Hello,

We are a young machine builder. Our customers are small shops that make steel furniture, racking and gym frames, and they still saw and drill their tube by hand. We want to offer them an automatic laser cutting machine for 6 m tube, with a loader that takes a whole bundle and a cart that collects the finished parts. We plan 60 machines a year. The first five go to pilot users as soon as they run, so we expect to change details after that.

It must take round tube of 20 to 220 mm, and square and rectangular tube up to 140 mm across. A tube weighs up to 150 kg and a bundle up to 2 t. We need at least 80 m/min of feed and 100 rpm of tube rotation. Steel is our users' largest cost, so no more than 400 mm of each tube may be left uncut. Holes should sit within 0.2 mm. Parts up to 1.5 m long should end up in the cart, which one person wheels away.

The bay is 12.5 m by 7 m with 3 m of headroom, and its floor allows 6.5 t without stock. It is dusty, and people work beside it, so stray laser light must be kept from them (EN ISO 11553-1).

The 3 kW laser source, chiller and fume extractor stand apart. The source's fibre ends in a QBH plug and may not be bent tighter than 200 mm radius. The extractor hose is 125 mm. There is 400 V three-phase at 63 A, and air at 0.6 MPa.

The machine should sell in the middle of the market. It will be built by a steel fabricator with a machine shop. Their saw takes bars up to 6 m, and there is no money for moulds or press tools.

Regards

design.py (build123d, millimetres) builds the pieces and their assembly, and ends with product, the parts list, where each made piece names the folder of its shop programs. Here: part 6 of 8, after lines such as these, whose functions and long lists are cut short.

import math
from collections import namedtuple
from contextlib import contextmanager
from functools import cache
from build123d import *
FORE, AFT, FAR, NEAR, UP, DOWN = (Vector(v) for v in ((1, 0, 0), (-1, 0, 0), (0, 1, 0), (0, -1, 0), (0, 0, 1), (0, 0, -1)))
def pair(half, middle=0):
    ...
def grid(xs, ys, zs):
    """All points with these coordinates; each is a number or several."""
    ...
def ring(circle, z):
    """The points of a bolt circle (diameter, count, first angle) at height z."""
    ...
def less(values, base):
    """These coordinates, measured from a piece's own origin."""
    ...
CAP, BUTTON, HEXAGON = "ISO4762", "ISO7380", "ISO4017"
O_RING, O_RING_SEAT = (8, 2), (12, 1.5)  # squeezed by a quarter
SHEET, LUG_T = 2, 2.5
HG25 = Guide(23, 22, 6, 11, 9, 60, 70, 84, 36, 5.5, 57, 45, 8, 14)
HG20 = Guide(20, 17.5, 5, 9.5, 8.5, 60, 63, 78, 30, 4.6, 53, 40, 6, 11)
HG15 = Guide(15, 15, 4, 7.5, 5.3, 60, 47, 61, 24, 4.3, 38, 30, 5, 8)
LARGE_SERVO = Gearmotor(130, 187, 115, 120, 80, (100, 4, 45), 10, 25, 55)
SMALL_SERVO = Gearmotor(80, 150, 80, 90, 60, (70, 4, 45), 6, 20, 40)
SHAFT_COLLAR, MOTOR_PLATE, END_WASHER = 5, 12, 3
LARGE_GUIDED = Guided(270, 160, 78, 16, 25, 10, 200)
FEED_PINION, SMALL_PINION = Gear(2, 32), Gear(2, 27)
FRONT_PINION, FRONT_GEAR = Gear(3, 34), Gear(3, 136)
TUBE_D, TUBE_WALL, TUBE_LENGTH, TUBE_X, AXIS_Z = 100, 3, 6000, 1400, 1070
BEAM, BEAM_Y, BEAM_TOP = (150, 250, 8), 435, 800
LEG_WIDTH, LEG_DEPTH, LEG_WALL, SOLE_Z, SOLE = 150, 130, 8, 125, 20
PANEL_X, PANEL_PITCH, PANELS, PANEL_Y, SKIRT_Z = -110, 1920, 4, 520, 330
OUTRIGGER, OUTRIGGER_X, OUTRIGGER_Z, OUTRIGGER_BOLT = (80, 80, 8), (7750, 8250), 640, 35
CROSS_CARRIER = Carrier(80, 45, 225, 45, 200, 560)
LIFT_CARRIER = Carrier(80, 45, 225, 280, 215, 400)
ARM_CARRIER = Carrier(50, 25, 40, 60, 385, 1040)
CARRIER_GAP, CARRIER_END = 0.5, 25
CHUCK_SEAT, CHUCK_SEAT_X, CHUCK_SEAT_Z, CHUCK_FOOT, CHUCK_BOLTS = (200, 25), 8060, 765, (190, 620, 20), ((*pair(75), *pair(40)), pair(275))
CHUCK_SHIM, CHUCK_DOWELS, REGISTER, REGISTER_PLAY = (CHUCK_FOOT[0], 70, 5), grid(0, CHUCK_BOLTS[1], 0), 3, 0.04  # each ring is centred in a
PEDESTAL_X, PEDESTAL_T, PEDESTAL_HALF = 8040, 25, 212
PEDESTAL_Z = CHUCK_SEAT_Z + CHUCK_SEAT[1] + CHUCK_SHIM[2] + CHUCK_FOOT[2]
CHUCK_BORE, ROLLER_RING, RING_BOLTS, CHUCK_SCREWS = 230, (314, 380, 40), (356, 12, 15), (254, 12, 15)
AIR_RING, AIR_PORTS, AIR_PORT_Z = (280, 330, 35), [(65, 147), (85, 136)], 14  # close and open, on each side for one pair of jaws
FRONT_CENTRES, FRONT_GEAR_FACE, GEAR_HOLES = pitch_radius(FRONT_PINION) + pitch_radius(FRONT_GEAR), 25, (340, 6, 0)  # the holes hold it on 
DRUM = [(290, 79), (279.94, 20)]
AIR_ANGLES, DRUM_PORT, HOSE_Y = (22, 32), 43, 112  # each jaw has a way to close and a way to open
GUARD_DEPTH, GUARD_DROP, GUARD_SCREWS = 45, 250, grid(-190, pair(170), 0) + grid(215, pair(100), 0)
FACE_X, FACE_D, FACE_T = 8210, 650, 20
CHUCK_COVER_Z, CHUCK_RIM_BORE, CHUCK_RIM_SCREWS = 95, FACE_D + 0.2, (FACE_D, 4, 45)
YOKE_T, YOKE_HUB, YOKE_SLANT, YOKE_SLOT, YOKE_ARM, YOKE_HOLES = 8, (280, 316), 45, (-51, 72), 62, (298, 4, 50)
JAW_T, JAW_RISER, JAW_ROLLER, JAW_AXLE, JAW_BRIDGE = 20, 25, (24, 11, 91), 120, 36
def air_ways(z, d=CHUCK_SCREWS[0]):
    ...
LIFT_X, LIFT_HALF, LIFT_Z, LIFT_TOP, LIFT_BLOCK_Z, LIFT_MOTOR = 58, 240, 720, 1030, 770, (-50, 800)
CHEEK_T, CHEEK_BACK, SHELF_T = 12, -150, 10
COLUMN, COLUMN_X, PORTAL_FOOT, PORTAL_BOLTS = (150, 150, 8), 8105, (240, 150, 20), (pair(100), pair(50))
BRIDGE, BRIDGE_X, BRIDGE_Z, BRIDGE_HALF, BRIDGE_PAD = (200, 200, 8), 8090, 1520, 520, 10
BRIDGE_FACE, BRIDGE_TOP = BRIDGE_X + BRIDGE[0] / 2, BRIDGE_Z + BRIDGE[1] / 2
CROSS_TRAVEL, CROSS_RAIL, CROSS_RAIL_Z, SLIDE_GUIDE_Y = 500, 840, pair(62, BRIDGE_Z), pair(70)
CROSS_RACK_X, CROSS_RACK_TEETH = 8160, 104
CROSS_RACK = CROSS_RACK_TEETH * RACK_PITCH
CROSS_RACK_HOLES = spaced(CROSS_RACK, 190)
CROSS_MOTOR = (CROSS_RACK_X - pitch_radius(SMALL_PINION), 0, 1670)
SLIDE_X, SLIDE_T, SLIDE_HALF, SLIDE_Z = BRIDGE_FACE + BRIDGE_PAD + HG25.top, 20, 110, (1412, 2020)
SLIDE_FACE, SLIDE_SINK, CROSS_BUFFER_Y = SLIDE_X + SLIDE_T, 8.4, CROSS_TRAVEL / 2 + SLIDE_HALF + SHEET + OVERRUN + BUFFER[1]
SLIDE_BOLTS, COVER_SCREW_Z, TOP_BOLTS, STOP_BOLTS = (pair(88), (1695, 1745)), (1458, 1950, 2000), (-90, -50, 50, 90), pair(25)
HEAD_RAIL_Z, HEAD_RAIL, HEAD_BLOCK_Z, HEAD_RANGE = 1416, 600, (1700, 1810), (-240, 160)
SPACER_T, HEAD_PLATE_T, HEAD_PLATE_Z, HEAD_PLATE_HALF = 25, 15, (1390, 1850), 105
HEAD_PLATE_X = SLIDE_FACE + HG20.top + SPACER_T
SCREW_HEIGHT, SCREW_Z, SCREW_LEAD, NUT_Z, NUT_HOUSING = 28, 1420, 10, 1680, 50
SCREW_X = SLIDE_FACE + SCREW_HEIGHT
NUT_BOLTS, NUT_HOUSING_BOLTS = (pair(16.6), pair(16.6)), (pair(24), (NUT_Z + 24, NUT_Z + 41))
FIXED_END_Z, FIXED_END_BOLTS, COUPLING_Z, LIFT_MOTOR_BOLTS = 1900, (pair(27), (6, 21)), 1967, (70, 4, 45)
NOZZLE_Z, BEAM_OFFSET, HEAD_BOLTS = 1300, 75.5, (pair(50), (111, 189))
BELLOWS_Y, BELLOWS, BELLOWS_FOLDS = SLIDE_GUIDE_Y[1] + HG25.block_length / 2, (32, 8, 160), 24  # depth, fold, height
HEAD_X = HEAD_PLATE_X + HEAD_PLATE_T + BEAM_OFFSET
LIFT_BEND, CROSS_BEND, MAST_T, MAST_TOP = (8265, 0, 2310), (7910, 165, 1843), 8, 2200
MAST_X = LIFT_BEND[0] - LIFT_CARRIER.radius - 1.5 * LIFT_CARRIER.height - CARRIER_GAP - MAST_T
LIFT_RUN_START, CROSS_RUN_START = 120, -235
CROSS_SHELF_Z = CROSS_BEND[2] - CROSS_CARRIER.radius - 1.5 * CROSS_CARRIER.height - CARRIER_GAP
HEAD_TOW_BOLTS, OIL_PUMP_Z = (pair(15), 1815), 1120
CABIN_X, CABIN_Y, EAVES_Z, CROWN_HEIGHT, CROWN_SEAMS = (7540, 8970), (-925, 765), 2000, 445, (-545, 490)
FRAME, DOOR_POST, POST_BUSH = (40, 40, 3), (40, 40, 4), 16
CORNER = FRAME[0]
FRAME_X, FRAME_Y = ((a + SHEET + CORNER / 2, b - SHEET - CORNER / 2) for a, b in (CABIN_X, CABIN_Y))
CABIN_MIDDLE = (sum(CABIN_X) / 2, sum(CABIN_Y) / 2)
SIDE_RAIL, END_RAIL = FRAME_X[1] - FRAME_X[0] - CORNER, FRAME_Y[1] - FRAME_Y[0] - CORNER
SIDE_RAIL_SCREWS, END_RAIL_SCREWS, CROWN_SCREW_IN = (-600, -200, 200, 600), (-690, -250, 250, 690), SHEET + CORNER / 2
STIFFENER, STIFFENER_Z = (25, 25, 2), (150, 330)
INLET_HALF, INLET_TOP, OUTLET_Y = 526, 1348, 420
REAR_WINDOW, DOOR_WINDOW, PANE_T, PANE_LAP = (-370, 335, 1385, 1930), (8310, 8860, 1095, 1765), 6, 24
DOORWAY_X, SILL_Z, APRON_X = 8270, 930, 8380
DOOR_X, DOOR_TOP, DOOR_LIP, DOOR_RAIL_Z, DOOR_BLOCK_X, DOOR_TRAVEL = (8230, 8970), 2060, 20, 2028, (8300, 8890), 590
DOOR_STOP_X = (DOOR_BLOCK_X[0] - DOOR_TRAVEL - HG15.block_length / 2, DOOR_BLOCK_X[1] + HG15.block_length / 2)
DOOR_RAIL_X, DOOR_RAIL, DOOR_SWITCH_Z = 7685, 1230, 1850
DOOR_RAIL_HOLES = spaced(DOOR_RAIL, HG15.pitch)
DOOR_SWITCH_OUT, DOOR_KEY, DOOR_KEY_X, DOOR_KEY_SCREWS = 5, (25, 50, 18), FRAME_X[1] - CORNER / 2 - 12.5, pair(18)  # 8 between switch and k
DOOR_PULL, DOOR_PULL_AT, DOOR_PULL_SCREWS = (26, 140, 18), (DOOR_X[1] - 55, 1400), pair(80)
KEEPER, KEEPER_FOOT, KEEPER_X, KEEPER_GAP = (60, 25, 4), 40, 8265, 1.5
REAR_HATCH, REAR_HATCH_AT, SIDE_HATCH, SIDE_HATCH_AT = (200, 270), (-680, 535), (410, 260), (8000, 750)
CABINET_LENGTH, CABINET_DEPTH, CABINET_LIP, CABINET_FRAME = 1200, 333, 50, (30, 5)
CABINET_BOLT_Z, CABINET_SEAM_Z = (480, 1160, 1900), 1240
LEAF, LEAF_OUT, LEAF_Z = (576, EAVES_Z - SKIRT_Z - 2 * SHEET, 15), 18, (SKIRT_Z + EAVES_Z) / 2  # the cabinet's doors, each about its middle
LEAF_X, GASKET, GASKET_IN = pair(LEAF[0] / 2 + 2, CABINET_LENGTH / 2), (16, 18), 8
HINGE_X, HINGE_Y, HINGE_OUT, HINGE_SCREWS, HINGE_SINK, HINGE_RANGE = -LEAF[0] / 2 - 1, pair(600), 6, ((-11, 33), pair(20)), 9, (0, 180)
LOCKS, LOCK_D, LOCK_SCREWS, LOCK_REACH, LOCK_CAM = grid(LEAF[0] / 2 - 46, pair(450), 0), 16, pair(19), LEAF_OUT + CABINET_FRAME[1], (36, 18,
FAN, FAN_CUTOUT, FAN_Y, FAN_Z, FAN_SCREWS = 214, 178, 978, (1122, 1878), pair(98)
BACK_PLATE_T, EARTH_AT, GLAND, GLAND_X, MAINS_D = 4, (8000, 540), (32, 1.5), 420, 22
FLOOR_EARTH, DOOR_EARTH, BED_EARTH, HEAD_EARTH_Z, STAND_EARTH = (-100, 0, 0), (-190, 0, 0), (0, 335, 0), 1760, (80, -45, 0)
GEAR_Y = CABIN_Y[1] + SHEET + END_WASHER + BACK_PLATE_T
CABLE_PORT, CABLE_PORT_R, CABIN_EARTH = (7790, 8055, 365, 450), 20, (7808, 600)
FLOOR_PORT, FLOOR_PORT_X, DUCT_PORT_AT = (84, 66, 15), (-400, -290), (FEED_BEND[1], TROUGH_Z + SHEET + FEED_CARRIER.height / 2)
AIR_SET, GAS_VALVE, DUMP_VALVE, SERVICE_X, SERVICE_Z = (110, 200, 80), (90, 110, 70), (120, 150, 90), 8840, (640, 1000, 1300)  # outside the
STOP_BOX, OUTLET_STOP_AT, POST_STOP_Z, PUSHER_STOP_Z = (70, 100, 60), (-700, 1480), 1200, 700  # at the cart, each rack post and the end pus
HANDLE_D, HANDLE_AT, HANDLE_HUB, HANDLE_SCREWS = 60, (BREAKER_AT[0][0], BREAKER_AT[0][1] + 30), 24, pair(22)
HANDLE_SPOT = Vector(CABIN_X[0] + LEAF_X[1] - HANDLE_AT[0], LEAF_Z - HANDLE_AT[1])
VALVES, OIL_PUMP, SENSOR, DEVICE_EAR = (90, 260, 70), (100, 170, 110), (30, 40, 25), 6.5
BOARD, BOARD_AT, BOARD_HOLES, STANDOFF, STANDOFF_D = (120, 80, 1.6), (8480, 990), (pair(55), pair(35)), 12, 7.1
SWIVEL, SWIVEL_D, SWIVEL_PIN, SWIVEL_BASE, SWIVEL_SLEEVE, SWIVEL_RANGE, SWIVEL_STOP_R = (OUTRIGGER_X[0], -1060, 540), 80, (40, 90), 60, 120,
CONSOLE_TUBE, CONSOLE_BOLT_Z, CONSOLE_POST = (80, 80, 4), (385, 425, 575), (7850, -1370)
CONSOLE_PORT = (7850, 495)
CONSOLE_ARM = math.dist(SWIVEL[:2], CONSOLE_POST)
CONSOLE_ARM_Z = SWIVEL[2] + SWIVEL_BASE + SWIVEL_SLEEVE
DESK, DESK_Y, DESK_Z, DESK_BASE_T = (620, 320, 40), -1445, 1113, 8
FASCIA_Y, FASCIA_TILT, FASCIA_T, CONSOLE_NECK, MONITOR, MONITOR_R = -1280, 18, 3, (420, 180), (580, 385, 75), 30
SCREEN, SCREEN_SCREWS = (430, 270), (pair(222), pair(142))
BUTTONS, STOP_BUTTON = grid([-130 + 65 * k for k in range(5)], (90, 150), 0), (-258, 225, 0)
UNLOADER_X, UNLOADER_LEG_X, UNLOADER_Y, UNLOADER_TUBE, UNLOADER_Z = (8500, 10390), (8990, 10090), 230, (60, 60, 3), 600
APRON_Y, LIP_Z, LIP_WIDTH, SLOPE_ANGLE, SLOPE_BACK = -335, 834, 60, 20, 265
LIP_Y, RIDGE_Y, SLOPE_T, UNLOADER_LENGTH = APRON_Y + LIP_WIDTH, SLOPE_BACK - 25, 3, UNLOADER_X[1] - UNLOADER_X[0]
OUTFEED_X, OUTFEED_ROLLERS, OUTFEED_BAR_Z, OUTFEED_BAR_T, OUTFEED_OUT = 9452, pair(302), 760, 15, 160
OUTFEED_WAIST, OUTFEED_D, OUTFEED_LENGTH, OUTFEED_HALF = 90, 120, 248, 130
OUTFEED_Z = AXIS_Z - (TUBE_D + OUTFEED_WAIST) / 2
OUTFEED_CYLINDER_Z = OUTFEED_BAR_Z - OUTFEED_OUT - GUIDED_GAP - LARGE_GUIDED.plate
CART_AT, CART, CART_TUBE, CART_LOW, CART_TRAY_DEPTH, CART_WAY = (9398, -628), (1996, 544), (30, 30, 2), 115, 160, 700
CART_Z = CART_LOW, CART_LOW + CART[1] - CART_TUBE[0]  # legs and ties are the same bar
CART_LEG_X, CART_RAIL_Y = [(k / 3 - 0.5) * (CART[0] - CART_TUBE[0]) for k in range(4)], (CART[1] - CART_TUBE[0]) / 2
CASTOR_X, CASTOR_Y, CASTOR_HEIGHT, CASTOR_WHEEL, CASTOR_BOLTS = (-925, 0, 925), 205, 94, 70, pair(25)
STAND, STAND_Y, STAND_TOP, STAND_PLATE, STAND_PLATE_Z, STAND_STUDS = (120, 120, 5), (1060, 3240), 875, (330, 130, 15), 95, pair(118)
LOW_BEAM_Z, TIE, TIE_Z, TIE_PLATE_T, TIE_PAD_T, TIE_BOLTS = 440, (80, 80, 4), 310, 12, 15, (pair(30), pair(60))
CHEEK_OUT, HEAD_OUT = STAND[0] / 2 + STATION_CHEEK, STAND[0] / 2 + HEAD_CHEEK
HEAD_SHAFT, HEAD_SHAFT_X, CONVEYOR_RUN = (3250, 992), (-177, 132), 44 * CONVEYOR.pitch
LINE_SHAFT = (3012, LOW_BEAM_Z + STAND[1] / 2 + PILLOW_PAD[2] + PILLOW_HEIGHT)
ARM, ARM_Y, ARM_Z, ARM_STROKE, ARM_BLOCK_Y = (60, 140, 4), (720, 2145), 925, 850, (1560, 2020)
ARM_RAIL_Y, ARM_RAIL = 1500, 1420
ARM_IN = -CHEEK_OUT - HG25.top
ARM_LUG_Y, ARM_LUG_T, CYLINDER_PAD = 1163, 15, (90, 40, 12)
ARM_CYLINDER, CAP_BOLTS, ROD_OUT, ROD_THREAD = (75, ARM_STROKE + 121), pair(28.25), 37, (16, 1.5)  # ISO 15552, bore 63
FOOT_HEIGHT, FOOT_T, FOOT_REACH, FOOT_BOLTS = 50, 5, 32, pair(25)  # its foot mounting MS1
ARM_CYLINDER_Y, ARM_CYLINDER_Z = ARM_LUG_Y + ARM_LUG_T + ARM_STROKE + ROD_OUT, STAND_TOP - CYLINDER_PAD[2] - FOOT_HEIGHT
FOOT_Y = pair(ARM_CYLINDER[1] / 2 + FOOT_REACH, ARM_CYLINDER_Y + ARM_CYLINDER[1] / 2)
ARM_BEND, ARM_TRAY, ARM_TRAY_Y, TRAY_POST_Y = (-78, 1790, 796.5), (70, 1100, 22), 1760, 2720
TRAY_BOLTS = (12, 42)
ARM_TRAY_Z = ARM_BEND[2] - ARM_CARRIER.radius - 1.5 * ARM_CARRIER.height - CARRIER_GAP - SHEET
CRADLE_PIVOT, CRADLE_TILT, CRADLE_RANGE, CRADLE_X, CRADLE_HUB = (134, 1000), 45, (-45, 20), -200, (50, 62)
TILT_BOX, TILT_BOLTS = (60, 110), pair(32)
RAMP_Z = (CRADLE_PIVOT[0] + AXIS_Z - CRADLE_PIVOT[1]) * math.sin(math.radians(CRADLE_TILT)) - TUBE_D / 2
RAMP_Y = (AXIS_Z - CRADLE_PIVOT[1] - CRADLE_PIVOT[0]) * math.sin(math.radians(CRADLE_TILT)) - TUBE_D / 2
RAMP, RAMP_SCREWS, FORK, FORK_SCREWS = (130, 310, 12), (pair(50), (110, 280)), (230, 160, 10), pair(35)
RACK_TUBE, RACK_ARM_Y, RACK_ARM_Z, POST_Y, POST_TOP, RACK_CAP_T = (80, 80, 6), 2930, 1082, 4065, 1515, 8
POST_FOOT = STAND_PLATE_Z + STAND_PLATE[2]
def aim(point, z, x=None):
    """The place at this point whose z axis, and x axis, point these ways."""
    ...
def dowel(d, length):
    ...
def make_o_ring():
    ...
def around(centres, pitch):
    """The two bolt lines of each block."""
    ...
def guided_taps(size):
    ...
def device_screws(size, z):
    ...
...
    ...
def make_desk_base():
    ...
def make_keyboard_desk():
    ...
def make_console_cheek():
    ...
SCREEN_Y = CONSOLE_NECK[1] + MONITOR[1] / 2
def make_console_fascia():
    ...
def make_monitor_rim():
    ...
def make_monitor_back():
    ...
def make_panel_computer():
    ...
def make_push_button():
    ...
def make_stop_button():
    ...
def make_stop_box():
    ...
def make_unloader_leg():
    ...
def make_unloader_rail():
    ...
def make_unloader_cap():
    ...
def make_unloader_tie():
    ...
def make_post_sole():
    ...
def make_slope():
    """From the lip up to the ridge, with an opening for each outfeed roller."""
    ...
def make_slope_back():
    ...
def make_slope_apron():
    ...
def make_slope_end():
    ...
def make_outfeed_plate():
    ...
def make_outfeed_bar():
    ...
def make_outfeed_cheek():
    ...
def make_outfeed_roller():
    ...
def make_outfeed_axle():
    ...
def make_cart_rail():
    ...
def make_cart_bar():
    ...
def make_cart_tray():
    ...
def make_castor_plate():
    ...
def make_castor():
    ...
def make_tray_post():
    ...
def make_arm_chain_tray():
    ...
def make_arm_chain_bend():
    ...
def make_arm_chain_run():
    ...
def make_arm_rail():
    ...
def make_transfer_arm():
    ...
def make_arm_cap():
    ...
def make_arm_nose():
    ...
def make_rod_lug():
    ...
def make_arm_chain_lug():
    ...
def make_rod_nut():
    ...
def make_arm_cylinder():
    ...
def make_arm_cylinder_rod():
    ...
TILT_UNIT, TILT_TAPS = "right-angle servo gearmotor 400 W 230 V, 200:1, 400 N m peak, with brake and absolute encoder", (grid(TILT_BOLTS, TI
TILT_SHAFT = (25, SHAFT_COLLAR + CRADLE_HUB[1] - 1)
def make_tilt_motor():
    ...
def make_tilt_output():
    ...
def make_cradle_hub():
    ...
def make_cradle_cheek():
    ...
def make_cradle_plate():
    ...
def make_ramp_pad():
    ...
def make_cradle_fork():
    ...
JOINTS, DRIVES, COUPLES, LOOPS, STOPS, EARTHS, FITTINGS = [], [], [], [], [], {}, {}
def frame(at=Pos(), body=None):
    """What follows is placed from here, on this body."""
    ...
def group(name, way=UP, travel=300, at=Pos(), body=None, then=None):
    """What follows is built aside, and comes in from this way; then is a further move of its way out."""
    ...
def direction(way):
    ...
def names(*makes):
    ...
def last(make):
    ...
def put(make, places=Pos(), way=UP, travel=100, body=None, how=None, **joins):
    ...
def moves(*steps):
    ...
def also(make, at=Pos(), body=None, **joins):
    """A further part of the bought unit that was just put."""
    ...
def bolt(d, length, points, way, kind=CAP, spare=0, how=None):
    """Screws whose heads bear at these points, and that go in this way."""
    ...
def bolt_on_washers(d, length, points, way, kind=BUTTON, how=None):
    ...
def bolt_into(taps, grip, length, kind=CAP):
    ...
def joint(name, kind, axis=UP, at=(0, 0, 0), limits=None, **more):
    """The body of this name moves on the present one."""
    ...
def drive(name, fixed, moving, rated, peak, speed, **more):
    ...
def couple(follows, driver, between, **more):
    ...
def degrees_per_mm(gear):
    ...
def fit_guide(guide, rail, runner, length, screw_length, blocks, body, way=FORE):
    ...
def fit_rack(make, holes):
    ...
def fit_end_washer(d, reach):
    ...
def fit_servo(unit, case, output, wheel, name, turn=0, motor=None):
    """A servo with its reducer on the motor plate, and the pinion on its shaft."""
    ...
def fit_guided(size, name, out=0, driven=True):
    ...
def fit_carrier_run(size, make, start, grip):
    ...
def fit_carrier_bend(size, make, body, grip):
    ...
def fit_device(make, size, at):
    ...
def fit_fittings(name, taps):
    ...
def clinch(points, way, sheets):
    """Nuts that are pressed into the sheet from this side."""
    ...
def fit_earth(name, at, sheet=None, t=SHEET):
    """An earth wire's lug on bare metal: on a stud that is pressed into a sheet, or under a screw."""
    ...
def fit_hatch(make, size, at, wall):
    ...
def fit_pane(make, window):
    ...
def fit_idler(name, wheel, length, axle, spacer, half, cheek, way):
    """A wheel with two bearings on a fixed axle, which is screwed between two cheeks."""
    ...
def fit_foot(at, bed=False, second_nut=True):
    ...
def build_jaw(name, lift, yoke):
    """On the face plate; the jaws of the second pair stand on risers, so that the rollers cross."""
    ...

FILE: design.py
def build_front_chuck():
    bearing, gear = PEDESTAL_X + REGISTER - ROLLER_RING[2], PEDESTAL_X + AIR_RING[2] - REGISTER
    drum = gear + FRONT_GEAR_FACE - REGISTER
    put(make_chuck_shim, grid(CHUCK_SEAT_X, CHUCK_BOLTS[1], CHUCK_SEAT_Z + CHUCK_SEAT[1]))
    with group("front chuck"):
        put(make_chuck_foot, (CHUCK_SEAT_X, 0, PEDESTAL_Z - CHUCK_FOOT[2]))
        axis = aim((0, 0, AXIS_Z), FORE, UP)
        put(make_chuck_pedestal, axis * Pos(0, 0, PEDESTAL_X), weld=make_chuck_foot)
        put(make_pedestal_gusset, grid(PEDESTAL_X + PEDESTAL_T / 2, pair(PEDESTAL_HALF + 10), PEDESTAL_Z), travel=600, weld=(make_chuck_foot, make_chuck_pedestal))
        with frame(axis):
            joint("front chuck", "hinge", at=(0, 0, bearing + ROLLER_RING[2] / 2))
            put(make_crossed_outer_ring, (0, 0, bearing), DOWN)
            also(make_crossed_inner_ring, Pos(0, 0, bearing), "front chuck")
            bolt(8, 55, ring(RING_BOLTS, bearing), UP)
            with frame(Pos(0, 0, PEDESTAL_X)):
                put(make_air_ring_stator, press=make_chuck_pedestal)
                also(make_air_ring_rotor, body="front chuck")
                for taps in AIR_TAPS:
                    fit_fittings("air ring", taps)
            with frame(body="front chuck"):
                put(make_front_gear, (0, 0, gear))
                put(make_o_ring, air_ways(drum - O_RING_SEAT[1] / 2))
                put(make_chuck_drum, (0, 0, drum))
                bolt(8, 110, ring(CHUCK_SCREWS, bearing), UP)
            with frame(Pos(FRONT_CENTRES, 0, PEDESTAL_X) * Rot(0, 0, 90)):
                fit_servo(LARGE_SERVO, make_large_motor, make_large_output, make_front_pinion, "front pinion")
            with frame(Pos(0, 0, PEDESTAL_X + PEDESTAL_T)):
                put(make_guard_spacer, GUARD_SCREWS)
                with group("gear guard"):
                    put(make_dust_plate, (0, 0, GUARD_DEPTH))
                    put(make_gear_guard, [Pos(0, 0, GUARD_DEPTH / 2) * Rot(turn, 0, 0) for turn in (0, 180)], DOWN, weld=make_dust_plate)
                bolt(6, 60, [(x, y, GUARD_DEPTH + SHEET) for x, y, _ in GUARD_SCREWS], DOWN)
            with frame(body="front chuck"):
                for p in air_ways(drum + DRUM_PORT, DRUM[0][0]):
                    fit_fittings("drum", ([p], -Vector(p[:2]).normalized()))
                for k in (2, 1):
                    seat = (0, 0, FACE_X - FACE_T - k * (YOKE_T + 0.35))
                    put(make_centring_yoke, Pos(seat) * Rot(0, 0, 90 * (k - 1)), body=f"yoke {k}")
                    joint(f"yoke {k}", "hinge", at=seat)
                with frame(Pos(0, 0, FACE_X)):
                    put(make_face_plate)
                    bolt(8, 35, ring(CHUCK_SCREWS, 0), DOWN)
                    for k, turn in enumerate((0, 180, 90, 270)):
                        with frame(Rot(0, 0, turn)):
                            build_jaw(f"front jaw {k + 1}", JAW_RISER * (k // 2), f"yoke {k // 2 + 1}")
                        if k % 2 == 0:
                            drive(f"front jaw {k + 1}", make_jaw_cylinder, make_jaw_cylinder_rod, 750, 750, 100)
                    with group("chuck cover", travel=150):
                        put(make_chuck_rim)
                        put(make_chuck_cover, (0, 0, CHUCK_COVER_Z), weld=make_chuck_rim)
                    for p in ring((CHUCK_RIM_BORE + 2 * SHEET, *CHUCK_RIM_SCREWS[1:]), -FACE_T / 2):
                        bolt(6, 12, [p], -Vector(p[:2]).normalized(), BUTTON)
    bolt(10, 40, grid(less(CHUCK_BOLTS[0], -CHUCK_SEAT_X), CHUCK_BOLTS[1], PEDESTAL_Z), DOWN, BUTTON)
    put(dowel(10, 60), [(CHUCK_SEAT_X + x, y, CHUCK_SEAT_Z) for x, y, _ in CHUCK_DOWELS], press=(make_chuck_seat, make_chuck_foot))
    couple("front pinion", "front chuck", [last(make_front_pinion), last(make_front_gear)], ratio=-FRONT_GEAR.teeth / FRONT_PINION.teeth)
    drive("front chuck", make_large_motor, make_large_output, 210, 630, 750)


def build_head_lift():
    front = HEAD_PLATE_X + HEAD_PLATE_T
    joint("head lift", "slide", UP, (SLIDE_FACE, 0, HEAD_BLOCK_Z[0]), HEAD_RANGE)
    for y in SLIDE_GUIDE_Y:
        with frame(aim((SLIDE_FACE, y, HEAD_RAIL_Z), FORE, UP)):
            fit_guide(HG20, make_head_rail, make_head_block, HEAD_RAIL, 20, less(HEAD_BLOCK_Z, HEAD_RAIL_Z), "head lift")
    with frame(Pos(SCREW_X, 0, 0)):
        joint("ball screw", "hinge", at=(0, 0, FIXED_END_Z + 15))
        with group("ball screw", FORE):
            put(make_ball_screw, (0, 0, SCREW_Z), body="ball screw")
            also(make_ball_nut, Pos(0, 0, NUT_Z), "head lift")
            with frame(Pos(0, 0, NUT_Z), "head lift"):
                put(make_nut_housing, travel=330)
                bolt(6, 20, grid(*NUT_BOLTS, -10), UP)
            put(make_screw_bearing, (0, 0, FIXED_END_Z))
            also(make_screw_bearing_ring, Pos(0, 0, FIXED_END_Z), "ball screw", press=make_ball_screw)  # its lock nut draws it against the screw's shoulder
            put(make_coupling, (0, 0, COUPLING_Z), body="ball screw", clamp=make_ball_screw)
        bolt(6, 60, grid(20, FIXED_END_BOLTS[0], less(FIXED_END_BOLTS[1], -FIXED_END_Z)), AFT)
        put(make_lift_motor_plate, (0, 0, SLIDE_Z[1]))
        bolt(6, 25, grid(SLIDE_X + SLIDE_T / 2 - SCREW_X, TOP_BOLTS, SLIDE_Z[1] + MOTOR_PLATE), DOWN)
        with frame(aim((0, 0, SLIDE_Z[1] + MOTOR_PLATE), DOWN, FORE)):
            put(make_lift_motor, way=DOWN)
            also(make_lift_motor_shaft, body="ball screw", clamp=make_coupling)
            bolt(5, 20, ring(LIFT_MOTOR_BOLTS, -10), UP)
    couple("ball screw", "head lift", [last(make_ball_screw), last(make_ball_nut)], ratio=-360 / SCREW_LEAD, unit=True)
    drive("head lift", make_lift_motor, make_lift_motor_shaft, 720, 2150, 500, brake=True)
    with frame(body="head lift"):
        put(make_block_spacer, [aim((SLIDE_FACE + HG20.top, y, sum(HEAD_BLOCK_Z) / 2), FORE, UP) for y in SLIDE_GUIDE_Y], FORE)
        put(make_head_plate, (HEAD_PLATE_X, 0, HEAD_PLATE_Z[0]), FORE)
        bolt(6, 50, grid(front, around(SLIDE_GUIDE_Y, HG20.across), around(HEAD_BLOCK_Z, HG20.along)), AFT)
        bolt(6, 25, grid(front, *NUT_HOUSING_BOLTS), AFT)
        put(make_head_tow_bracket, (front, 0, HEAD_TOW_BOLTS[1]), FORE)
        bolt(6, 16, grid(front + 4, *HEAD_TOW_BOLTS), AFT, BUTTON)
        fit_earth("head", aim((front, 0, HEAD_EARTH_Z), FORE, FAR))
        with frame(Pos(HEAD_X, 0, NOZZLE_Z)):
            put(make_cutting_head, way=FORE)
            also(make_nozzle)
            for y in HEAD_BOLTS[0]:
                bolt(6, 16, grid(5.5 - BEAM_OFFSET, y, HEAD_BOLTS[1]), AFT, BUTTON, spare=6.5)
    with group("slide cover", travel=800, at=Pos(SLIDE_X, 0, SLIDE_Z[1])):
        put(make_slide_cover)
        for way in (FAR, NEAR):
            put(make_slide_cover_side, way * (SLIDE_HALF + SHEET / 2), way, weld=make_slide_cover)
    for way in (FAR, NEAR):
        bolt(6, 12, grid(SLIDE_X + SLIDE_T / 2, -way.Y * (SLIDE_HALF + SHEET), COVER_SCREW_Z), way, BUTTON)


def build_portal():
    foot, shelf = BEAM_TOP + 2 * PORTAL_FOOT[2], CROSS_MOTOR[2]
    rack = aim((CROSS_RACK_X, -CROSS_RACK / 2, BRIDGE_TOP + BRIDGE_PAD), UP, FAR)
    buffers = [aim((BRIDGE_FACE + BRIDGE_PAD + LIFT_X, -way.Y * CROSS_BUFFER_Y, BRIDGE_Z), way, AFT) for way in (FAR, NEAR)]
    with group("portal", travel=700):
        put(make_portal_bridge, (BRIDGE_X, -BRIDGE_HALF, BRIDGE_Z))
        put(make_portal_column, grid(COLUMN_X, pair(BEAM_Y), foot), DOWN, weld=make_portal_bridge)
        put(make_portal_foot, grid(COLUMN_X, pair(BEAM_Y), foot - PORTAL_FOOT[2]), DOWN, weld=make_portal_column)
        put(make_bridge_pad, aim((BRIDGE_FACE, 0, BRIDGE_Z), FORE, FAR), FORE, weld=make_portal_bridge)
        put(make_tapped_lug, buffers, FORE, weld=make_bridge_pad)
        put(make_rack_bar, rack, weld=make_portal_bridge)
        put(make_chain_shelf, (*CROSS_BEND[:2], CROSS_SHELF_Z), AFT, weld=make_portal_bridge)
    for p in grid(less(PORTAL_BOLTS[0], -COLUMN_X), around(pair(BEAM_Y), 2 * PORTAL_BOLTS[1][1]), foot):
        bolt(14, 35, [p], DOWN, spare=420)
    fit_device(make_oil_pump, OIL_PUMP, aim((COLUMN_X - COLUMN[0] / 2, BEAM_Y, OIL_PUMP_Z), AFT, NEAR))
    for z in CROSS_RAIL_Z:
        with frame(aim((BRIDGE_FACE + BRIDGE_PAD, -CROSS_RAIL / 2, z), FORE, FAR)):
            fit_guide(HG25, make_cross_rail, make_guide_block, CROSS_RAIL, 20, less(SLIDE_GUIDE_Y, -CROSS_RAIL / 2), "cross slide")
    for at, way in zip(buffers, (FAR, NEAR)):
        put(make_buffer, at, way)
    with frame(rack):
        fit_rack(make_cross_rack, CROSS_RACK_HOLES)
    joint("cross slide", "slide", FAR, (SLIDE_X, 0, BRIDGE_Z), pair(CROSS_TRAVEL / 2))
    with frame(body="cross slide"):
        with group("cross slide", FORE, 100, Pos(SLIDE_X, 0, SLIDE_Z[0])):
            put(make_cross_slide)
            put(make_head_stop, way=DOWN)
            bolt(6, 16, grid(SLIDE_T / 2, STOP_BOLTS, -6), UP, BUTTON)
        bolt(8, 25, grid(SLIDE_FACE - SLIDE_SINK, around(SLIDE_GUIDE_Y, HG25.along), around(CROSS_RAIL_Z, HG25.across)), AFT)
        with group("cross drive", travel=420):
            put(make_cross_motor_plate, CROSS_MOTOR)
            put(make_cross_motor_flange, (SLIDE_X, 0, shelf), weld=make_cross_motor_plate)
            put(make_cross_motor_gusset, grid(SLIDE_X - MOTOR_PLATE, pair(60), shelf), weld=(make_cross_motor_plate, make_cross_motor_flange))
            put(make_chain_mast, (MAST_X, 0, shelf), weld=make_cross_motor_plate)
            put(make_mast_lug, (CROSS_BEND[0], 0, CROSS_BEND[2] + CROSS_CARRIER.radius + CROSS_CARRIER.height / 2), AFT, weld=make_chain_mast)
            with frame(aim(CROSS_MOTOR, DOWN, FORE)):
                fit_servo(SMALL_SERVO, make_cross_motor, make_cross_output, make_small_pinion, "cross pinion")
        bolt(8, 25, grid(SLIDE_X - MOTOR_PLATE, *SLIDE_BOLTS), FORE)
        couple("cross pinion", "cross slide", [last(make_small_pinion), last(make_cross_rack)], ratio=degrees_per_mm(SMALL_PINION))
        drive("cross slide", make_cross_motor, make_cross_output, 410, 1240, 1670)
        build_head_lift()
        with frame(aim(LIFT_BEND, NEAR, DOWN)):
            fit_carrier_run(LIFT_CARRIER, make_lift_chain_run, LIFT_RUN_START, MAST_T)
            fit_carrier_bend(LIFT_CARRIER, make_lift_chain_bend, "head lift", 4)
    put(make_cross_bellows, [Pos(BRIDGE_FACE + BRIDGE_PAD, 0, BRIDGE_Z) * Rot(turn, 0, 0) * Pos(0, BELLOWS_Y, 0) for turn in (0, 180)],
        how={"in_place": "opened"}, glue=(make_tapped_lug, make_guide_block))
    with frame(aim(CROSS_BEND, AFT, NEAR)):
        fit_carrier_run(CROSS_CARRIER, make_cross_chain_run, CROSS_RUN_START, 4)
        fit_carrier_bend(CROSS_CARRIER, make_cross_chain_bend, "cross slide", 4)


def build_crown():
    (rear, front), (near, far), (x, y) = CABIN_X, CABIN_Y, CABIN_MIDDLE
    back = (make_crown_rear_far, make_crown_rear_middle, make_crown_rear_near)
    walls = [(Pos(x, near, EAVES_Z), (make_crown_near_side,), make_side_stiffener, SIDE_RAIL, SIDE_RAIL_SCREWS),
             (Pos(front, y, EAVES_Z) * Rot(0, 0, 90), back[::-1], make_end_stiffener, END_RAIL, END_RAIL_SCREWS),
             (Pos(x, far, EAVES_Z) * Rot(0, 0, 180), (make_crown_far_side,), make_side_stiffener, SIDE_RAIL, SIDE_RAIL_SCREWS),
             (Pos(rear, y, EAVES_Z) * Rot(0, 0, -90), back, make_end_stiffener, END_RAIL, END_RAIL_SCREWS)]
    with group("crown", travel=700):
        put(make_crown_corner, (rear, near, EAVES_Z))
        for at, panels, stiffener, length, screws in walls:
            with frame(at):
                upside_down = panels == back[::-1]
                lay = Pos(0, 0, CROWN_HEIGHT) * Rot(0, 180, 0) if upside_down else Pos()
                for panel in panels:
                    put(panel, lay, NEAR, weld=(make_crown_corner, make_crown_post))
                clinch(grid(screws, CROWN_SCREW_IN, SHEET), UP, panels)
                inside = SHEET + STIFFENER[0] / 2
                put(stiffener, grid(15 - length / 2, inside, STIFFENER_Z), FAR, weld=panels)
                uprights = [-u for u in CROWN_SPLIT] if upside_down else CROWN_SPLIT if panels is back else (0, *pair(length / 2 - 40))
                put(make_short_stiffener, grid(uprights, inside, STIFFENER_Z[0] + STIFFENER[1] / 2), FAR, weld=stiffener)
                if panels is not back:
                    put(make_crown_post, (length / 2 + SHEET + CORNER / 2, CORNER / 2, 0), FORE, weld=panels)
        clinch(grid(less(DOOR_RAIL_HOLES, -DOOR_RAIL_X), near + SHEET, DOOR_RAIL_Z), FAR, make_crown_near_side)
        put(make_lamp_seat, (rear + 60, near + 60, EAVES_Z + CROWN_HEIGHT), weld=(make_crown_near_side, make_crown_rear_near))
        put(make_door_stop, [aim((u, near - 10, DOOR_RAIL_Z), way, FAR) for u, way in zip(DOOR_STOP_X, (AFT, FORE))], NEAR, weld=make_crown_near_side)
    for at, *_, screws in walls:
        with frame(at):
            bolt(4, 12, grid(screws, CROWN_SCREW_IN, -FRAME[2]), UP, BUTTON, how=moves(DOWN * 50, FAR * 80, UP * 700))


def build_cabin():
    (rear, front), (near, far), eaves = FRAME_X, FRAME_Y, EAVES_Z - CORNER / 2
    rails, posts = (make_side_eaves_rail, make_end_eaves_rail), (make_wall_post, make_bushed_post, make_door_post)
    lugs = [Pos(x, y, OUTRIGGER_Z + OUTRIGGER[1] / 2) * Rot(0, 0, turn) * Pos(0, CORNER / 2, 0) for x in OUTRIGGER_X for y, turn in ((near, 0), (far, 180))]
    with group("cabin", travel=2300):
        put(make_side_eaves_rail, (rear + CORNER / 2, far, eaves))
        put(make_end_eaves_rail, [Pos(x, near + CORNER / 2, eaves) * Rot(0, 0, 90) for x in FRAME_X], weld=rails)
        put(make_door_post, (front, near, SILL_Z), NEAR, weld=rails)
        put(make_side_eaves_rail, (rear + CORNER / 2, near, eaves), weld=posts)
        put(make_wall_post, [(OUTRIGGER_X[1], near, SKIRT_Z), *grid(rear, pair(INLET_HALF + 22), SKIRT_Z), (front, OUTLET_Y + 22, SKIRT_Z), *grid(FRAME_X, far, SKIRT_Z)], DOWN, weld=rails)
        for xs, y, heights in ((OUTRIGGER_X, far, CABINET_BOLT_Z), (SWIVEL[0], near, CONSOLE_BOLT_Z)):
            put(make_bushed_post, grid(xs, y, SKIRT_Z), DOWN, weld=rails)
            put(make_post_bush, [aim(p, FAR) for p in grid(xs, y - CORNER / 2, heights)], FAR, weld=make_bushed_post)
        put(make_post_lug, lugs, FORE, weld=posts)
        put(make_corner_wall, way=(AFT + NEAR).normalized(), weld=(make_wall_post, make_bushed_post))
        put(make_round_grommet, aim((CONSOLE_PORT[0], CABIN_Y[0], CONSOLE_PORT[1]), FAR), NEAR)
        put(make_door_keeper, (KEEPER_X, CABIN_Y[0], SILL_Z), NEAR, weld=make_corner_wall)
        fit_hatch(make_rear_hatch, REAR_HATCH, aim((CABIN_X[0], *REAR_HATCH_AT), AFT, NEAR), make_corner_wall)
        fit_hatch(make_side_hatch, SIDE_HATCH, aim((SIDE_HATCH_AT[0], CABIN_Y[0], SIDE_HATCH_AT[1]), NEAR, FORE), make_corner_wall)
        put(make_inlet_wall, (CABIN_X[0], 0, 0), AFT, weld=posts)
        put(make_window_wall, (CABIN_X[0], 0, 0), AFT, weld=(make_end_eaves_rail, make_inlet_wall, make_corner_wall))
        put(make_round_grommet, aim((CABIN_X[0], *DUCT_PORT_AT), FORE, FAR), FORE)
        put(make_far_wall, (0, CABIN_Y[1], 0), FAR, weld=posts)
        clinch(grid(SERVICE_X, CABIN_Y[1] - SHEET, SERVICE_SCREWS), NEAR, make_far_wall)
        for make, size, z in zip((make_air_set, make_gas_valve, make_dump_valve), (AIR_SET, GAS_VALVE, DUMP_VALVE), SERVICE_Z):
            fit_device(make, size, aim((SERVICE_X, CABIN_Y[1], z), FAR, AFT))
        fit_earth("cabin", aim((CABIN_EARTH[0], CABIN_Y[1] - SHEET, CABIN_EARTH[1]), NEAR, DOWN), make_far_wall)
        put(make_outlet_wall, (CABIN_X[1], 0, 0), FORE, weld=posts)
        with frame(aim((CABIN_X[0] + SHEET, 0, 0), FORE, FAR)):
            fit_pane(make_rear_pane, REAR_WINDOW)
        with frame(aim((CABIN_X[1] - SHEET, sum(REAR_WINDOW[:2]), 0), AFT, NEAR)):
            fit_pane(make_rear_pane, REAR_WINDOW)
        clinch(grid(CABIN_X[1] - SHEET, *OUTLET_STOP_SCREWS), AFT, make_outlet_wall)
        fit_device(make_stop_box, STOP_BOX, aim((CABIN_X[1], *OUTLET_STOP_AT), FORE, FAR))
    bolt(8, 16, [(at * Pos(0, OUTRIGGER_BOLT, 8)).position for at in lugs], DOWN)
    fit_device(make_door_switch, SENSOR, aim((front - CORNER / 2, near - DOOR_SWITCH_OUT, DOOR_SWITCH_Z), AFT, NEAR))
    build_crown()
    with frame(aim((0, CABIN_Y[0], DOOR_RAIL_Z), NEAR, FORE)):
        put(make_door_rail, (DOOR_RAIL_X, 0, 0))
        for x in DOOR_BLOCK_X:
            also(make_door_block, Pos(x, 0, 0), "door")
        holes = grid(less(DOOR_RAIL_HOLES, -DOOR_RAIL_X), 0, HG15.height - HG15.sink_depth)
        covered = [p for p in holes if any(abs(p[0] - x) < HG15.block_length / 2 for x in DOOR_BLOCK_X)]
        bolt(4, 16, [p for p in holes if p not in covered], DOWN)
        bolt(4, 16, covered, DOWN, how={**moves(UP * 30), "aside": dict.fromkeys(names(make_door_block), direction(AFT * HG15.pitch))})
        joint("door", "slide", FORE, (DOOR_BLOCK_X[0], 0, 0), (-DOOR_TRAVEL, 0))
    STOPS.extend({"joint": "door", "at": at, "between": [f"Door block-{k}", f"Door stop-{k}"]} for k, at in ((1, -DOOR_TRAVEL), (2, 0)))
    with frame(Pos(0, CABIN_Y[0] - HG15.top - SHEET, 0), "door"):
        with group("door", FORE, 800):
            put(make_sliding_door, (sum(DOOR_X) / 2, 0, 0))
            put(make_door_key, aim((DOOR_KEY_X, SHEET, DOOR_SWITCH_Z), FAR, AFT), FAR)
            put(make_door_pull, aim((DOOR_PULL_AT[0], SHEET, DOOR_PULL_AT[1]), FAR, AFT), FAR)
            bolt(4, 12, DOOR_FITTINGS, FAR, BUTTON)
            with frame(aim((sum(DOOR_WINDOW[:2]), SHEET, 0), FAR, AFT)):
                fit_pane(make_door_pane, DOOR_WINDOW)
        bolt(5, 8, grid(around(DOOR_BLOCK_X, HG15.along), 0, pair(HG15.across / 2, DOOR_RAIL_Z)), FAR, BUTTON)


def build_cabinet():
    corner, shell = Pos(CABIN_X[0], CABIN_Y[1], 0), (make_cabinet_shell, make_cabinet_lower_side, make_cabinet_upper_side)
    with frame(corner):
        with group("cabinet", FAR):
            put(make_cabinet_shell)
            put(make_cabinet_lower_side, way=AFT, weld=make_cabinet_shell)
            put(make_cabinet_upper_side, way=AFT, weld=shell)
            for x, sheets in ((HINGE_NUT_X, shell[1:]), (CABINET_LENGTH - HINGE_NUT_X, shell[:1])):
                clinch(grid(x, CABINET_DEPTH - SHEET, HINGE_NUT_Z), NEAR, sheets)
            clinch(grid(SHEET, less(FAN_SCREWS, CABIN_Y[1] - FAN_Y), around(FAN_Z, 2 * FAN_SCREWS[1])), FORE, shell[1:])
            with frame(Pos(CABINET_LENGTH / 2, CABINET_DEPTH / 2, SKIRT_Z)):
                put(make_cabinet_floor, way=DOWN, weld=shell)
                put(make_floor_grommet, grid(FLOOR_PORT_X, 0, 0), DOWN)
                fit_earth("cabinet", Pos(FLOOR_EARTH) * aim((0, 0, SHEET), UP, FAR), make_cabinet_floor)
                put(make_cable_gland, (GLAND_X, 0, 0), DOWN)
                put(make_gland_nut, (GLAND_X, 0, SHEET))
            put(make_cabinet_roof, (CABINET_LENGTH / 2, CABINET_DEPTH / 2, CABINET_Z[1]), weld=shell)
            put(make_large_end_washer, [aim(Vector(p) + FAR * SHEET, FAR) for p in CABINET_BOLTS], FAR, 400)
            with group("back plate", FAR, 400, Pos(0, SHEET + END_WASHER, 0)):
                put(make_back_plate)
                fit_earth("back plate", aim(Vector(EARTH_HOLE) + FAR * BACK_PLATE_T, FAR, AFT), make_back_plate, BACK_PLATE_T)
            put(make_cabinet_mullion, (CABINET_LENGTH / 2, CABINET_DEPTH, 0), FAR, weld=(make_cabinet_floor, make_cabinet_roof))
        bolt(8, 25, [Vector(p) + FAR * (GEAR_Y - CABIN_Y[1]) for p in CABINET_BOLTS], NEAR)
    put(make_port_grommet, aim((sum(CABLE_PORT[:2]) / 2, CABIN_Y[1] - SHEET, sum(CABLE_PORT[2:]) / 2), FAR, FORE), FAR, CABINET_DEPTH + 50)
    for make, size, spots in SWITCHGEAR:
        places = [aim((x, GEAR_Y, z), FAR, AFT) for x, z in spots]
        put(make, places, FAR, CABINET_DEPTH + 50)
        bolt(4, 12, [(at * Pos(p)).position for at in places for p in device_screws(size, DEVICE_EAR)], NEAR, BUTTON)
    with frame(aim((BOARD_AT[0], GEAR_Y - BACK_PLATE_T, BOARD_AT[1]), FAR, AFT)):
        put(make_standoff, grid(*BOARD_HOLES, 0), press=make_back_plate)
        put(make_brake_board, (0, 0, STANDOFF))
        bolt(4, 12, grid(*BOARD_HOLES, STANDOFF + BOARD[2]), DOWN, BUTTON)
    for z in FAN_Z:  # the lower fan blows in, the upper one out
        with frame(aim((CABIN_X[0], FAN_Y, z), AFT, NEAR)):
            put(make_filter_fan)
            bolt(4, 12, grid(FAN_SCREWS, FAN_SCREWS, 8), DOWN, BUTTON)
    for make, x, way in zip((make_cabinet_door, make_mains_door), LEAF_X, (FORE, AFT)):
        with frame(corner * aim((x, CABINET_DEPTH + LEAF_OUT, LEAF_Z), NEAR, way)):
            hang_cabinet_door(make)

def hang_cabinet_door(make):
    door = make.piece.lower()
    locks = {f"{door} lock {k + 1}": p for k, p in enumerate(LOCKS)}
    joint(door, "hinge", FAR, (HINGE_X, 0, -HINGE_OUT), HINGE_RANGE, after=dict.fromkeys(locks, 90))
    with group(door, AFT, 20, body=door, then=DOWN * 100):
        put(make)
        clinch(LEAF_HINGE_SCREWS + LEAF_HANDLE_SCREWS * (make is make_mains_door), UP, make)
        fit_earth(door, Pos(DOOR_EARTH) * aim((0, 0, SHEET), UP, FAR), make)
        put(make_door_gasket, (0, 0, SHEET), glue=make)
        for lock, p in locks.items():
            with frame(Pos(p)):
                put(make_lock_housing)
                also(make_lock_tongue, body=lock)
                bolt_into(LOCK_TAPS, SHEET, 12, BUTTON)
                joint(lock, "hinge", at=(0, 0, LOCK_REACH / 2), holds_by=[last(make_lock_housing), last(make_lock_tongue)])
    for y in HINGE_Y:
        with frame(aim((HINGE_X, y, -HINGE_OUT), FAR, FORE)):
            put(make_hinge_foot, way=FAR)
            also(make_hinge_leaf, body=door)
            bolt(4, 16, grid(HINGE_SCREWS[0][0], -4 - HINGE_SINK, HINGE_SCREWS[1]), NEAR, spare=HINGE_SINK)
            with frame(body=door):
                bolt(4, 12, grid(HINGE_SCREWS[0][1], -2, HINGE_SCREWS[1]), NEAR, BUTTON)
    if make is make_mains_door:
        with frame(Pos(HANDLE_SPOT), door):
            put(make_breaker_handle, way=DOWN)
            bolt(4, 12, grid(HANDLE_SCREWS, 0, -8), UP, BUTTON)


def build_console():
    x, y, z = SWIVEL
    swivel, stub_z = aim(SWIVEL, UP, NEAR), z - CONSOLE_TUBE[1] / 2
    with group("console bracket", NEAR):
        put(make_console_wall_plate, (x, CABIN_Y[0], CONSOLE_BOLT_Z[0]))
        put(make_console_stub, (x, y - SWIVEL_D / 2, stub_z), NEAR, weld=make_console_wall_plate)
        put(make_console_cap, aim((x, y - SWIVEL_D / 2, stub_z), NEAR, FORE), NEAR, weld=make_console_stub)
        put(make_swivel_pin, swivel, weld=make_console_stub)
        put(dowel(10, 60), swivel * Pos(SWIVEL_STOP_R, 0, SWIVEL_BASE - 50), press=make_swivel_pin)
    bolt(8, 25, grid(x, CABIN_Y[0] - 10, CONSOLE_BOLT_Z), FAR)
    joint("console", "hinge", UP, (x, y, z + SWIVEL_BASE), SWIVEL_RANGE, lifts_off=True)
    with group("console", travel=110, body="console"):
        put(make_swivel_sleeve, swivel * Pos(0, 0, SWIVEL_BASE))
        with frame(aim((x, y, CONSOLE_ARM_Z + CONSOLE_TUBE[1] / 2), UP, Vector(CONSOLE_POST) - Vector(x, y))):
            put(make_console_arm, (-SWIVEL_D / 2, 0, 0), weld=make_swivel_sleeve)
            for u, way in ((-SWIVEL_D / 2, AFT), (round(CONSOLE_ARM) + SWIVEL_D / 2, FORE)):
                put(make_console_cap, aim((u, 0, 0), way, FAR), way, weld=make_console_arm)
        put(make_console_post, aim((*CONSOLE_POST, CONSOLE_ARM_Z + CONSOLE_TUBE[1]), UP, Vector(CONSOLE_POST) - Vector(x, y)), weld=make_console_arm)
        put(make_desk_base, (*CONSOLE_POST, DESK_Z), weld=make_console_post)
        put(make_console_cheek, grid(pair(CONSOLE_NECK[0] / 2 - 8, CONSOLE_POST[0]), FASCIA_Y, DESK_Z), weld=make_desk_base)
        fascia = Pos(CONSOLE_POST[0], FASCIA_Y, DESK_Z) * Rot(90 - FASCIA_TILT, 0, 0)
        with frame(fascia):
            put(make_console_fascia, way=(UP + FAR).normalized(), weld=make_console_cheek)
            clinch(grid(SCREEN_SCREWS[0], less(SCREEN_SCREWS[1], -SCREEN_Y), 0), DOWN, make_console_fascia)
            put(make_monitor_rim, [Pos(0, SCREEN_Y, 0) * Rot(0, 0, turn) for turn in (0, 180)], DOWN, weld=make_console_fascia)
            put(make_monitor_back, (0, SCREEN_Y, -MONITOR[2]), DOWN, weld=make_monitor_rim)
        put(make_keyboard_desk, Pos(CONSOLE_POST[0], DESK_Y, DESK_Z + DESK[2]) * Rot(180, 0, 0), weld=make_desk_base)
        with frame(fascia * Pos(0, 0, FASCIA_T)):
            put(make_push_button, BUTTONS, travel=40)
            put(make_stop_button, STOP_BUTTON, travel=40)
            put(make_panel_computer, (0, SCREEN_Y, 0))
            bolt(4, 12, grid(SCREEN_SCREWS[0], less(SCREEN_SCREWS[1], -SCREEN_Y), 4), DOWN, BUTTON)
    STOPS.extend({"joint": "console", "at": at, "between": [last(make_swivel_sleeve), last(dowel(10, 60))]} for at in SWIVEL_RANGE)


def build_unloader():
    start, end = UNLOADER_X
    cylinder = aim((OUTFEED_X + LARGE_GUIDED.height / 2, 0, OUTFEED_CYLINDER_Z), AFT, UP)
    with group("unloader", FORE, 600):
        rail_z, feet = UNLOADER_Z + UNLOADER_TUBE[1] / 2, grid(UNLOADER_LEG_X, pair(UNLOADER_Y), 0)
        put(make_outfeed_plate, cylinder)
        put(make_unloader_rail, grid(start + RACK_CAP_T, pair(UNLOADER_Y), rail_z), weld=make_outfeed_plate)
        for x, way in ((start + RACK_CAP_T, AFT), (end - RACK_CAP_T, FORE)):
            put(make_unloader_cap, [aim((x, y, rail_z), way, FAR) for y in pair(UNLOADER_Y)], way, weld=make_unloader_rail)
        put(make_unloader_leg, [(x, y, POST_FOOT) for x, y, _ in feet], DOWN, weld=make_unloader_rail)
        put(make_unloader_tie, grid(UNLOADER_LEG_X, UNLOADER_TUBE[0] / 2 - UNLOADER_Y, 200), FORE, weld=make_unloader_leg)
        put(make_post_sole, [(x, y, POST_FOOT - SOLE) for x, y, _ in feet], DOWN, weld=make_unloader_leg)
        for p in feet:
            fit_foot(Pos(p), second_nut=False)
        with frame(cylinder):
            fit_guided(LARGE_GUIDED, "outfeed", OUTFEED_OUT)
        with group("outfeed forks", at=Pos(OUTFEED_X, 0, 0), body="outfeed"):
            put(make_outfeed_bar, (0, 0, OUTFEED_BAR_Z))
            put(make_outfeed_cheek, grid(OUTFEED_ROLLERS, pair(OUTFEED_HALF + CHEEK_T / 2), OUTFEED_Z), weld=make_outfeed_bar)
        with frame(cylinder * Pos(OUTFEED_OUT, 0, 0), "outfeed"):
            bolt_into(guided_taps(LARGE_GUIDED), OUTFEED_BAR_T, 25, BUTTON)
        for k, x in enumerate(OUTFEED_ROLLERS):
            with frame(aim((OUTFEED_X + x, 0, OUTFEED_Z), FAR, UP), "outfeed"):
                fit_idler(f"outfeed roller {k + 1}", make_outfeed_roller, OUTFEED_LENGTH, make_outfeed_axle, make_roller_spacer, OUTFEED_HALF, CHEEK_T, FORE)
        with group("slope", travel=500):
            put(make_slope, Pos(start, LIP_Y, LIP_Z) * Rot(SLOPE_ANGLE, 0, 0))
            put(make_slope_apron, (start, 0, 0), NEAR, weld=make_slope)
            put(make_slope_back, (start, 0, 0), FAR, weld=make_slope)
            for x, way in ((start - SLOPE_T, AFT), (end, FORE)):
                put(make_slope_end, (x, 0, 0), way, weld=(make_slope, make_slope_apron, make_slope_back))
        for x, way in ((start - SLOPE_T, FORE), (end + SLOPE_T, AFT)):
            put(make_large_end_washer, [aim(p, -way) for p in grid(x, pair(UNLOADER_Y), rail_z)], -way, 20)
            bolt(8, 16, grid(x - way.X * END_WASHER, pair(UNLOADER_Y), rail_z), way)


def build_cart():
    joint("cart", "slide", FORE, (*CART_AT, CASTOR_WHEEL / 2), (0, CART_WAY), loose=True)
    with group("cart", FORE, 700, Pos(*CART_AT, 0), "cart"):
        low, high = CART_Z
        put(make_cart_tray, (0, 0, high + CART_TUBE[1] / 2 - CART_TRAY_DEPTH))
        put(make_cart_rail, grid(-CART[0] / 2, pair(CART_RAIL_Y), high), weld=make_cart_tray)
        put(make_cart_bar, grid(CART_LEG_X[::3], CART_TUBE[0] - CART[1] / 2, high), weld=make_cart_rail)
        put(make_cart_bar, [Pos(p) * Rot(90, 0, 0) for p in grid(CART_LEG_X, pair(CART_RAIL_Y), low + CART_TUBE[1] / 2)], DOWN, 200, weld=make_cart_rail)
        put(make_cart_rail, grid(-CART[0] / 2, pair(CART_RAIL_Y), low), DOWN, weld=make_cart_bar)
        put(make_cart_bar, grid(CART_LEG_X, CART_TUBE[0] - CART[1] / 2, low), DOWN, weld=make_cart_rail)
        put(make_castor_plate, grid(CASTOR_X, pair(CASTOR_Y), CASTOR_HEIGHT), DOWN, weld=make_cart_rail)
        put(make_castor, grid(CASTOR_X, pair(CASTOR_Y), CASTOR_WHEEL / 2), DOWN)
        pitch = 2 * CASTOR_BOLTS[1]
        bolt_on_washers(6, 12, grid(around(CASTOR_X, pitch), around(pair(CASTOR_Y), pitch), CASTOR_HEIGHT - 4), UP)


def build_arm(k):
    arm, cradle = f"arm {k}", f"cradle {k}"
    joint(arm, "slide", FAR, (ARM_IN, ARM_BLOCK_Y[0], ARM_Z), (0, ARM_STROKE), after={cradle: CRADLE_RANGE[1]})
    with frame(aim((-CHEEK_OUT, ARM_RAIL_Y, ARM_Z), AFT, FAR)):
        fit_guide(HG25, make_arm_rail, make_guide_block, ARM_RAIL, 20, less(ARM_BLOCK_Y, ARM_RAIL_Y), arm, way=AFT)
    with frame(Pos(0, ARM_CYLINDER_Y, ARM_CYLINDER_Z)):
        put(make_arm_cylinder, how=moves(DOWN * 100, AFT * 400))
        also(make_arm_cylinder_rod, aim((0, -ARM_STROKE - ROD_OUT, 0), FAR), arm)
    bolt(8, 16, grid(FOOT_BOLTS, FOOT_Y, ARM_CYLINDER_Z + FOOT_HEIGHT - FOOT_T), UP, how=moves(DOWN * 100, AFT * 400))
    with group(arm + " tray", AFT):
        put(make_tray_post, (-(STAND[0] + STIFFENER[0]) / 2, TRAY_POST_Y, LOW_BEAM_Z))
        put(make_arm_chain_tray, (ARM_BEND[0], ARM_TRAY_Y, ARM_TRAY_Z), weld=make_tray_post)
    bolt(5, 8, grid(-STAND[0] / 2 - STIFFENER[2], TRAY_POST_Y, less(TRAY_BOLTS, -LOW_BEAM_Z)), FORE, BUTTON, spare=STIFFENER[0])
    drive(arm, make_arm_cylinder, make_arm_cylinder_rod, 1680, 1870, 300)
    with frame(body=arm):
        with group(arm, NEAR, 34):
            put(make_transfer_arm, (ARM_IN - ARM[0] / 2, ARM_Y[0], ARM_Z))
            put(make_arm_nose, (ARM_IN, *CRADLE_PIVOT), FORE, weld=make_transfer_arm)
            put(make_arm_cap, aim((ARM_IN - ARM[0] / 2, ARM_Y[0], ARM_Z), NEAR, FORE), NEAR, weld=make_transfer_arm)
            put(make_rod_lug, (0, ARM_LUG_Y, ARM_CYLINDER_Z), DOWN, weld=make_transfer_arm)
            put(make_arm_chain_lug, (ARM_BEND[0], ARM_BEND[1] + ARM_CARRIER.lead - CARRIER_END, ARM_Z - ARM[1] / 2 - 6), DOWN, weld=make_transfer_arm)
        bolt(8, 16, grid(ARM_IN - ARM[2], around(ARM_BLOCK_Y, HG25.along), pair(HG25.across / 2, ARM_Z)), FORE)
        put(make_rod_nut, aim((0, ARM_LUG_Y, ARM_CYLINDER_Z), NEAR, UP), how=moves(NEAR * 22, AFT * 300))
        with frame(aim((ARM_IN, *CRADLE_PIVOT), AFT, FAR)):
            put(make_tilt_motor)
            also(make_tilt_output, Pos(0, 0, TILT_BOX[0]), cradle)
            bolt_into(TILT_TAPS, 12, 25)
        joint(cradle, "hinge", FORE, (ARM_IN - TILT_BOX[0], *CRADLE_PIVOT), CRADLE_RANGE)
        drive(cradle, make_tilt_motor, make_tilt_output, 200, 400, 90, brake=True)
        face = aim((ARM_IN - TILT_BOX[0], *CRADLE_PIVOT), AFT, FAR)
        with group(cradle, AFT, body=cradle):
            put(make_cradle_hub, face * Pos(0, 0, SHAFT_COLLAR))
            with frame(Pos(CRADLE_X, *CRADLE_PIVOT) * Rot(CRADLE_TILT, 0, 0)):
                for way in (AFT, FORE):
                    put(make_cradle_cheek, way * 20, way, weld=make_cradle_hub)
                with frame(Pos(0, RAMP_Y, RAMP_Z - 2 * RAMP[2])):
                    put(make_cradle_plate, weld=make_cradle_cheek)
                    put(make_ramp_pad, (0, 0, RAMP[2]))
                    bolt_on_washers(6, 16, grid(*RAMP_SCREWS, 1.5 * RAMP[2]), DOWN)
                    put(make_cradle_fork, (0, 0, RAMP[2] / 2), NEAR)
                    bolt(6, 25, grid((0, *FORK_SCREWS), -FORK[2], RAMP[2] / 2), FAR)
        with frame(face, cradle):
            fit_end_washer(*TILT_SHAFT)
    with frame(aim(ARM_BEND, FORE, FAR)):
        fit_carrier_run(ARM_CARRIER, make_arm_chain_run, 0, SHEET)
        fit_carrier_bend(ARM_CARRIER, make_arm_chain_bend, arm, 6)


DRIVE_LINE = Vector(0, *HEAD_SHAFT) - Vector(0, *LINE_SHAFT)
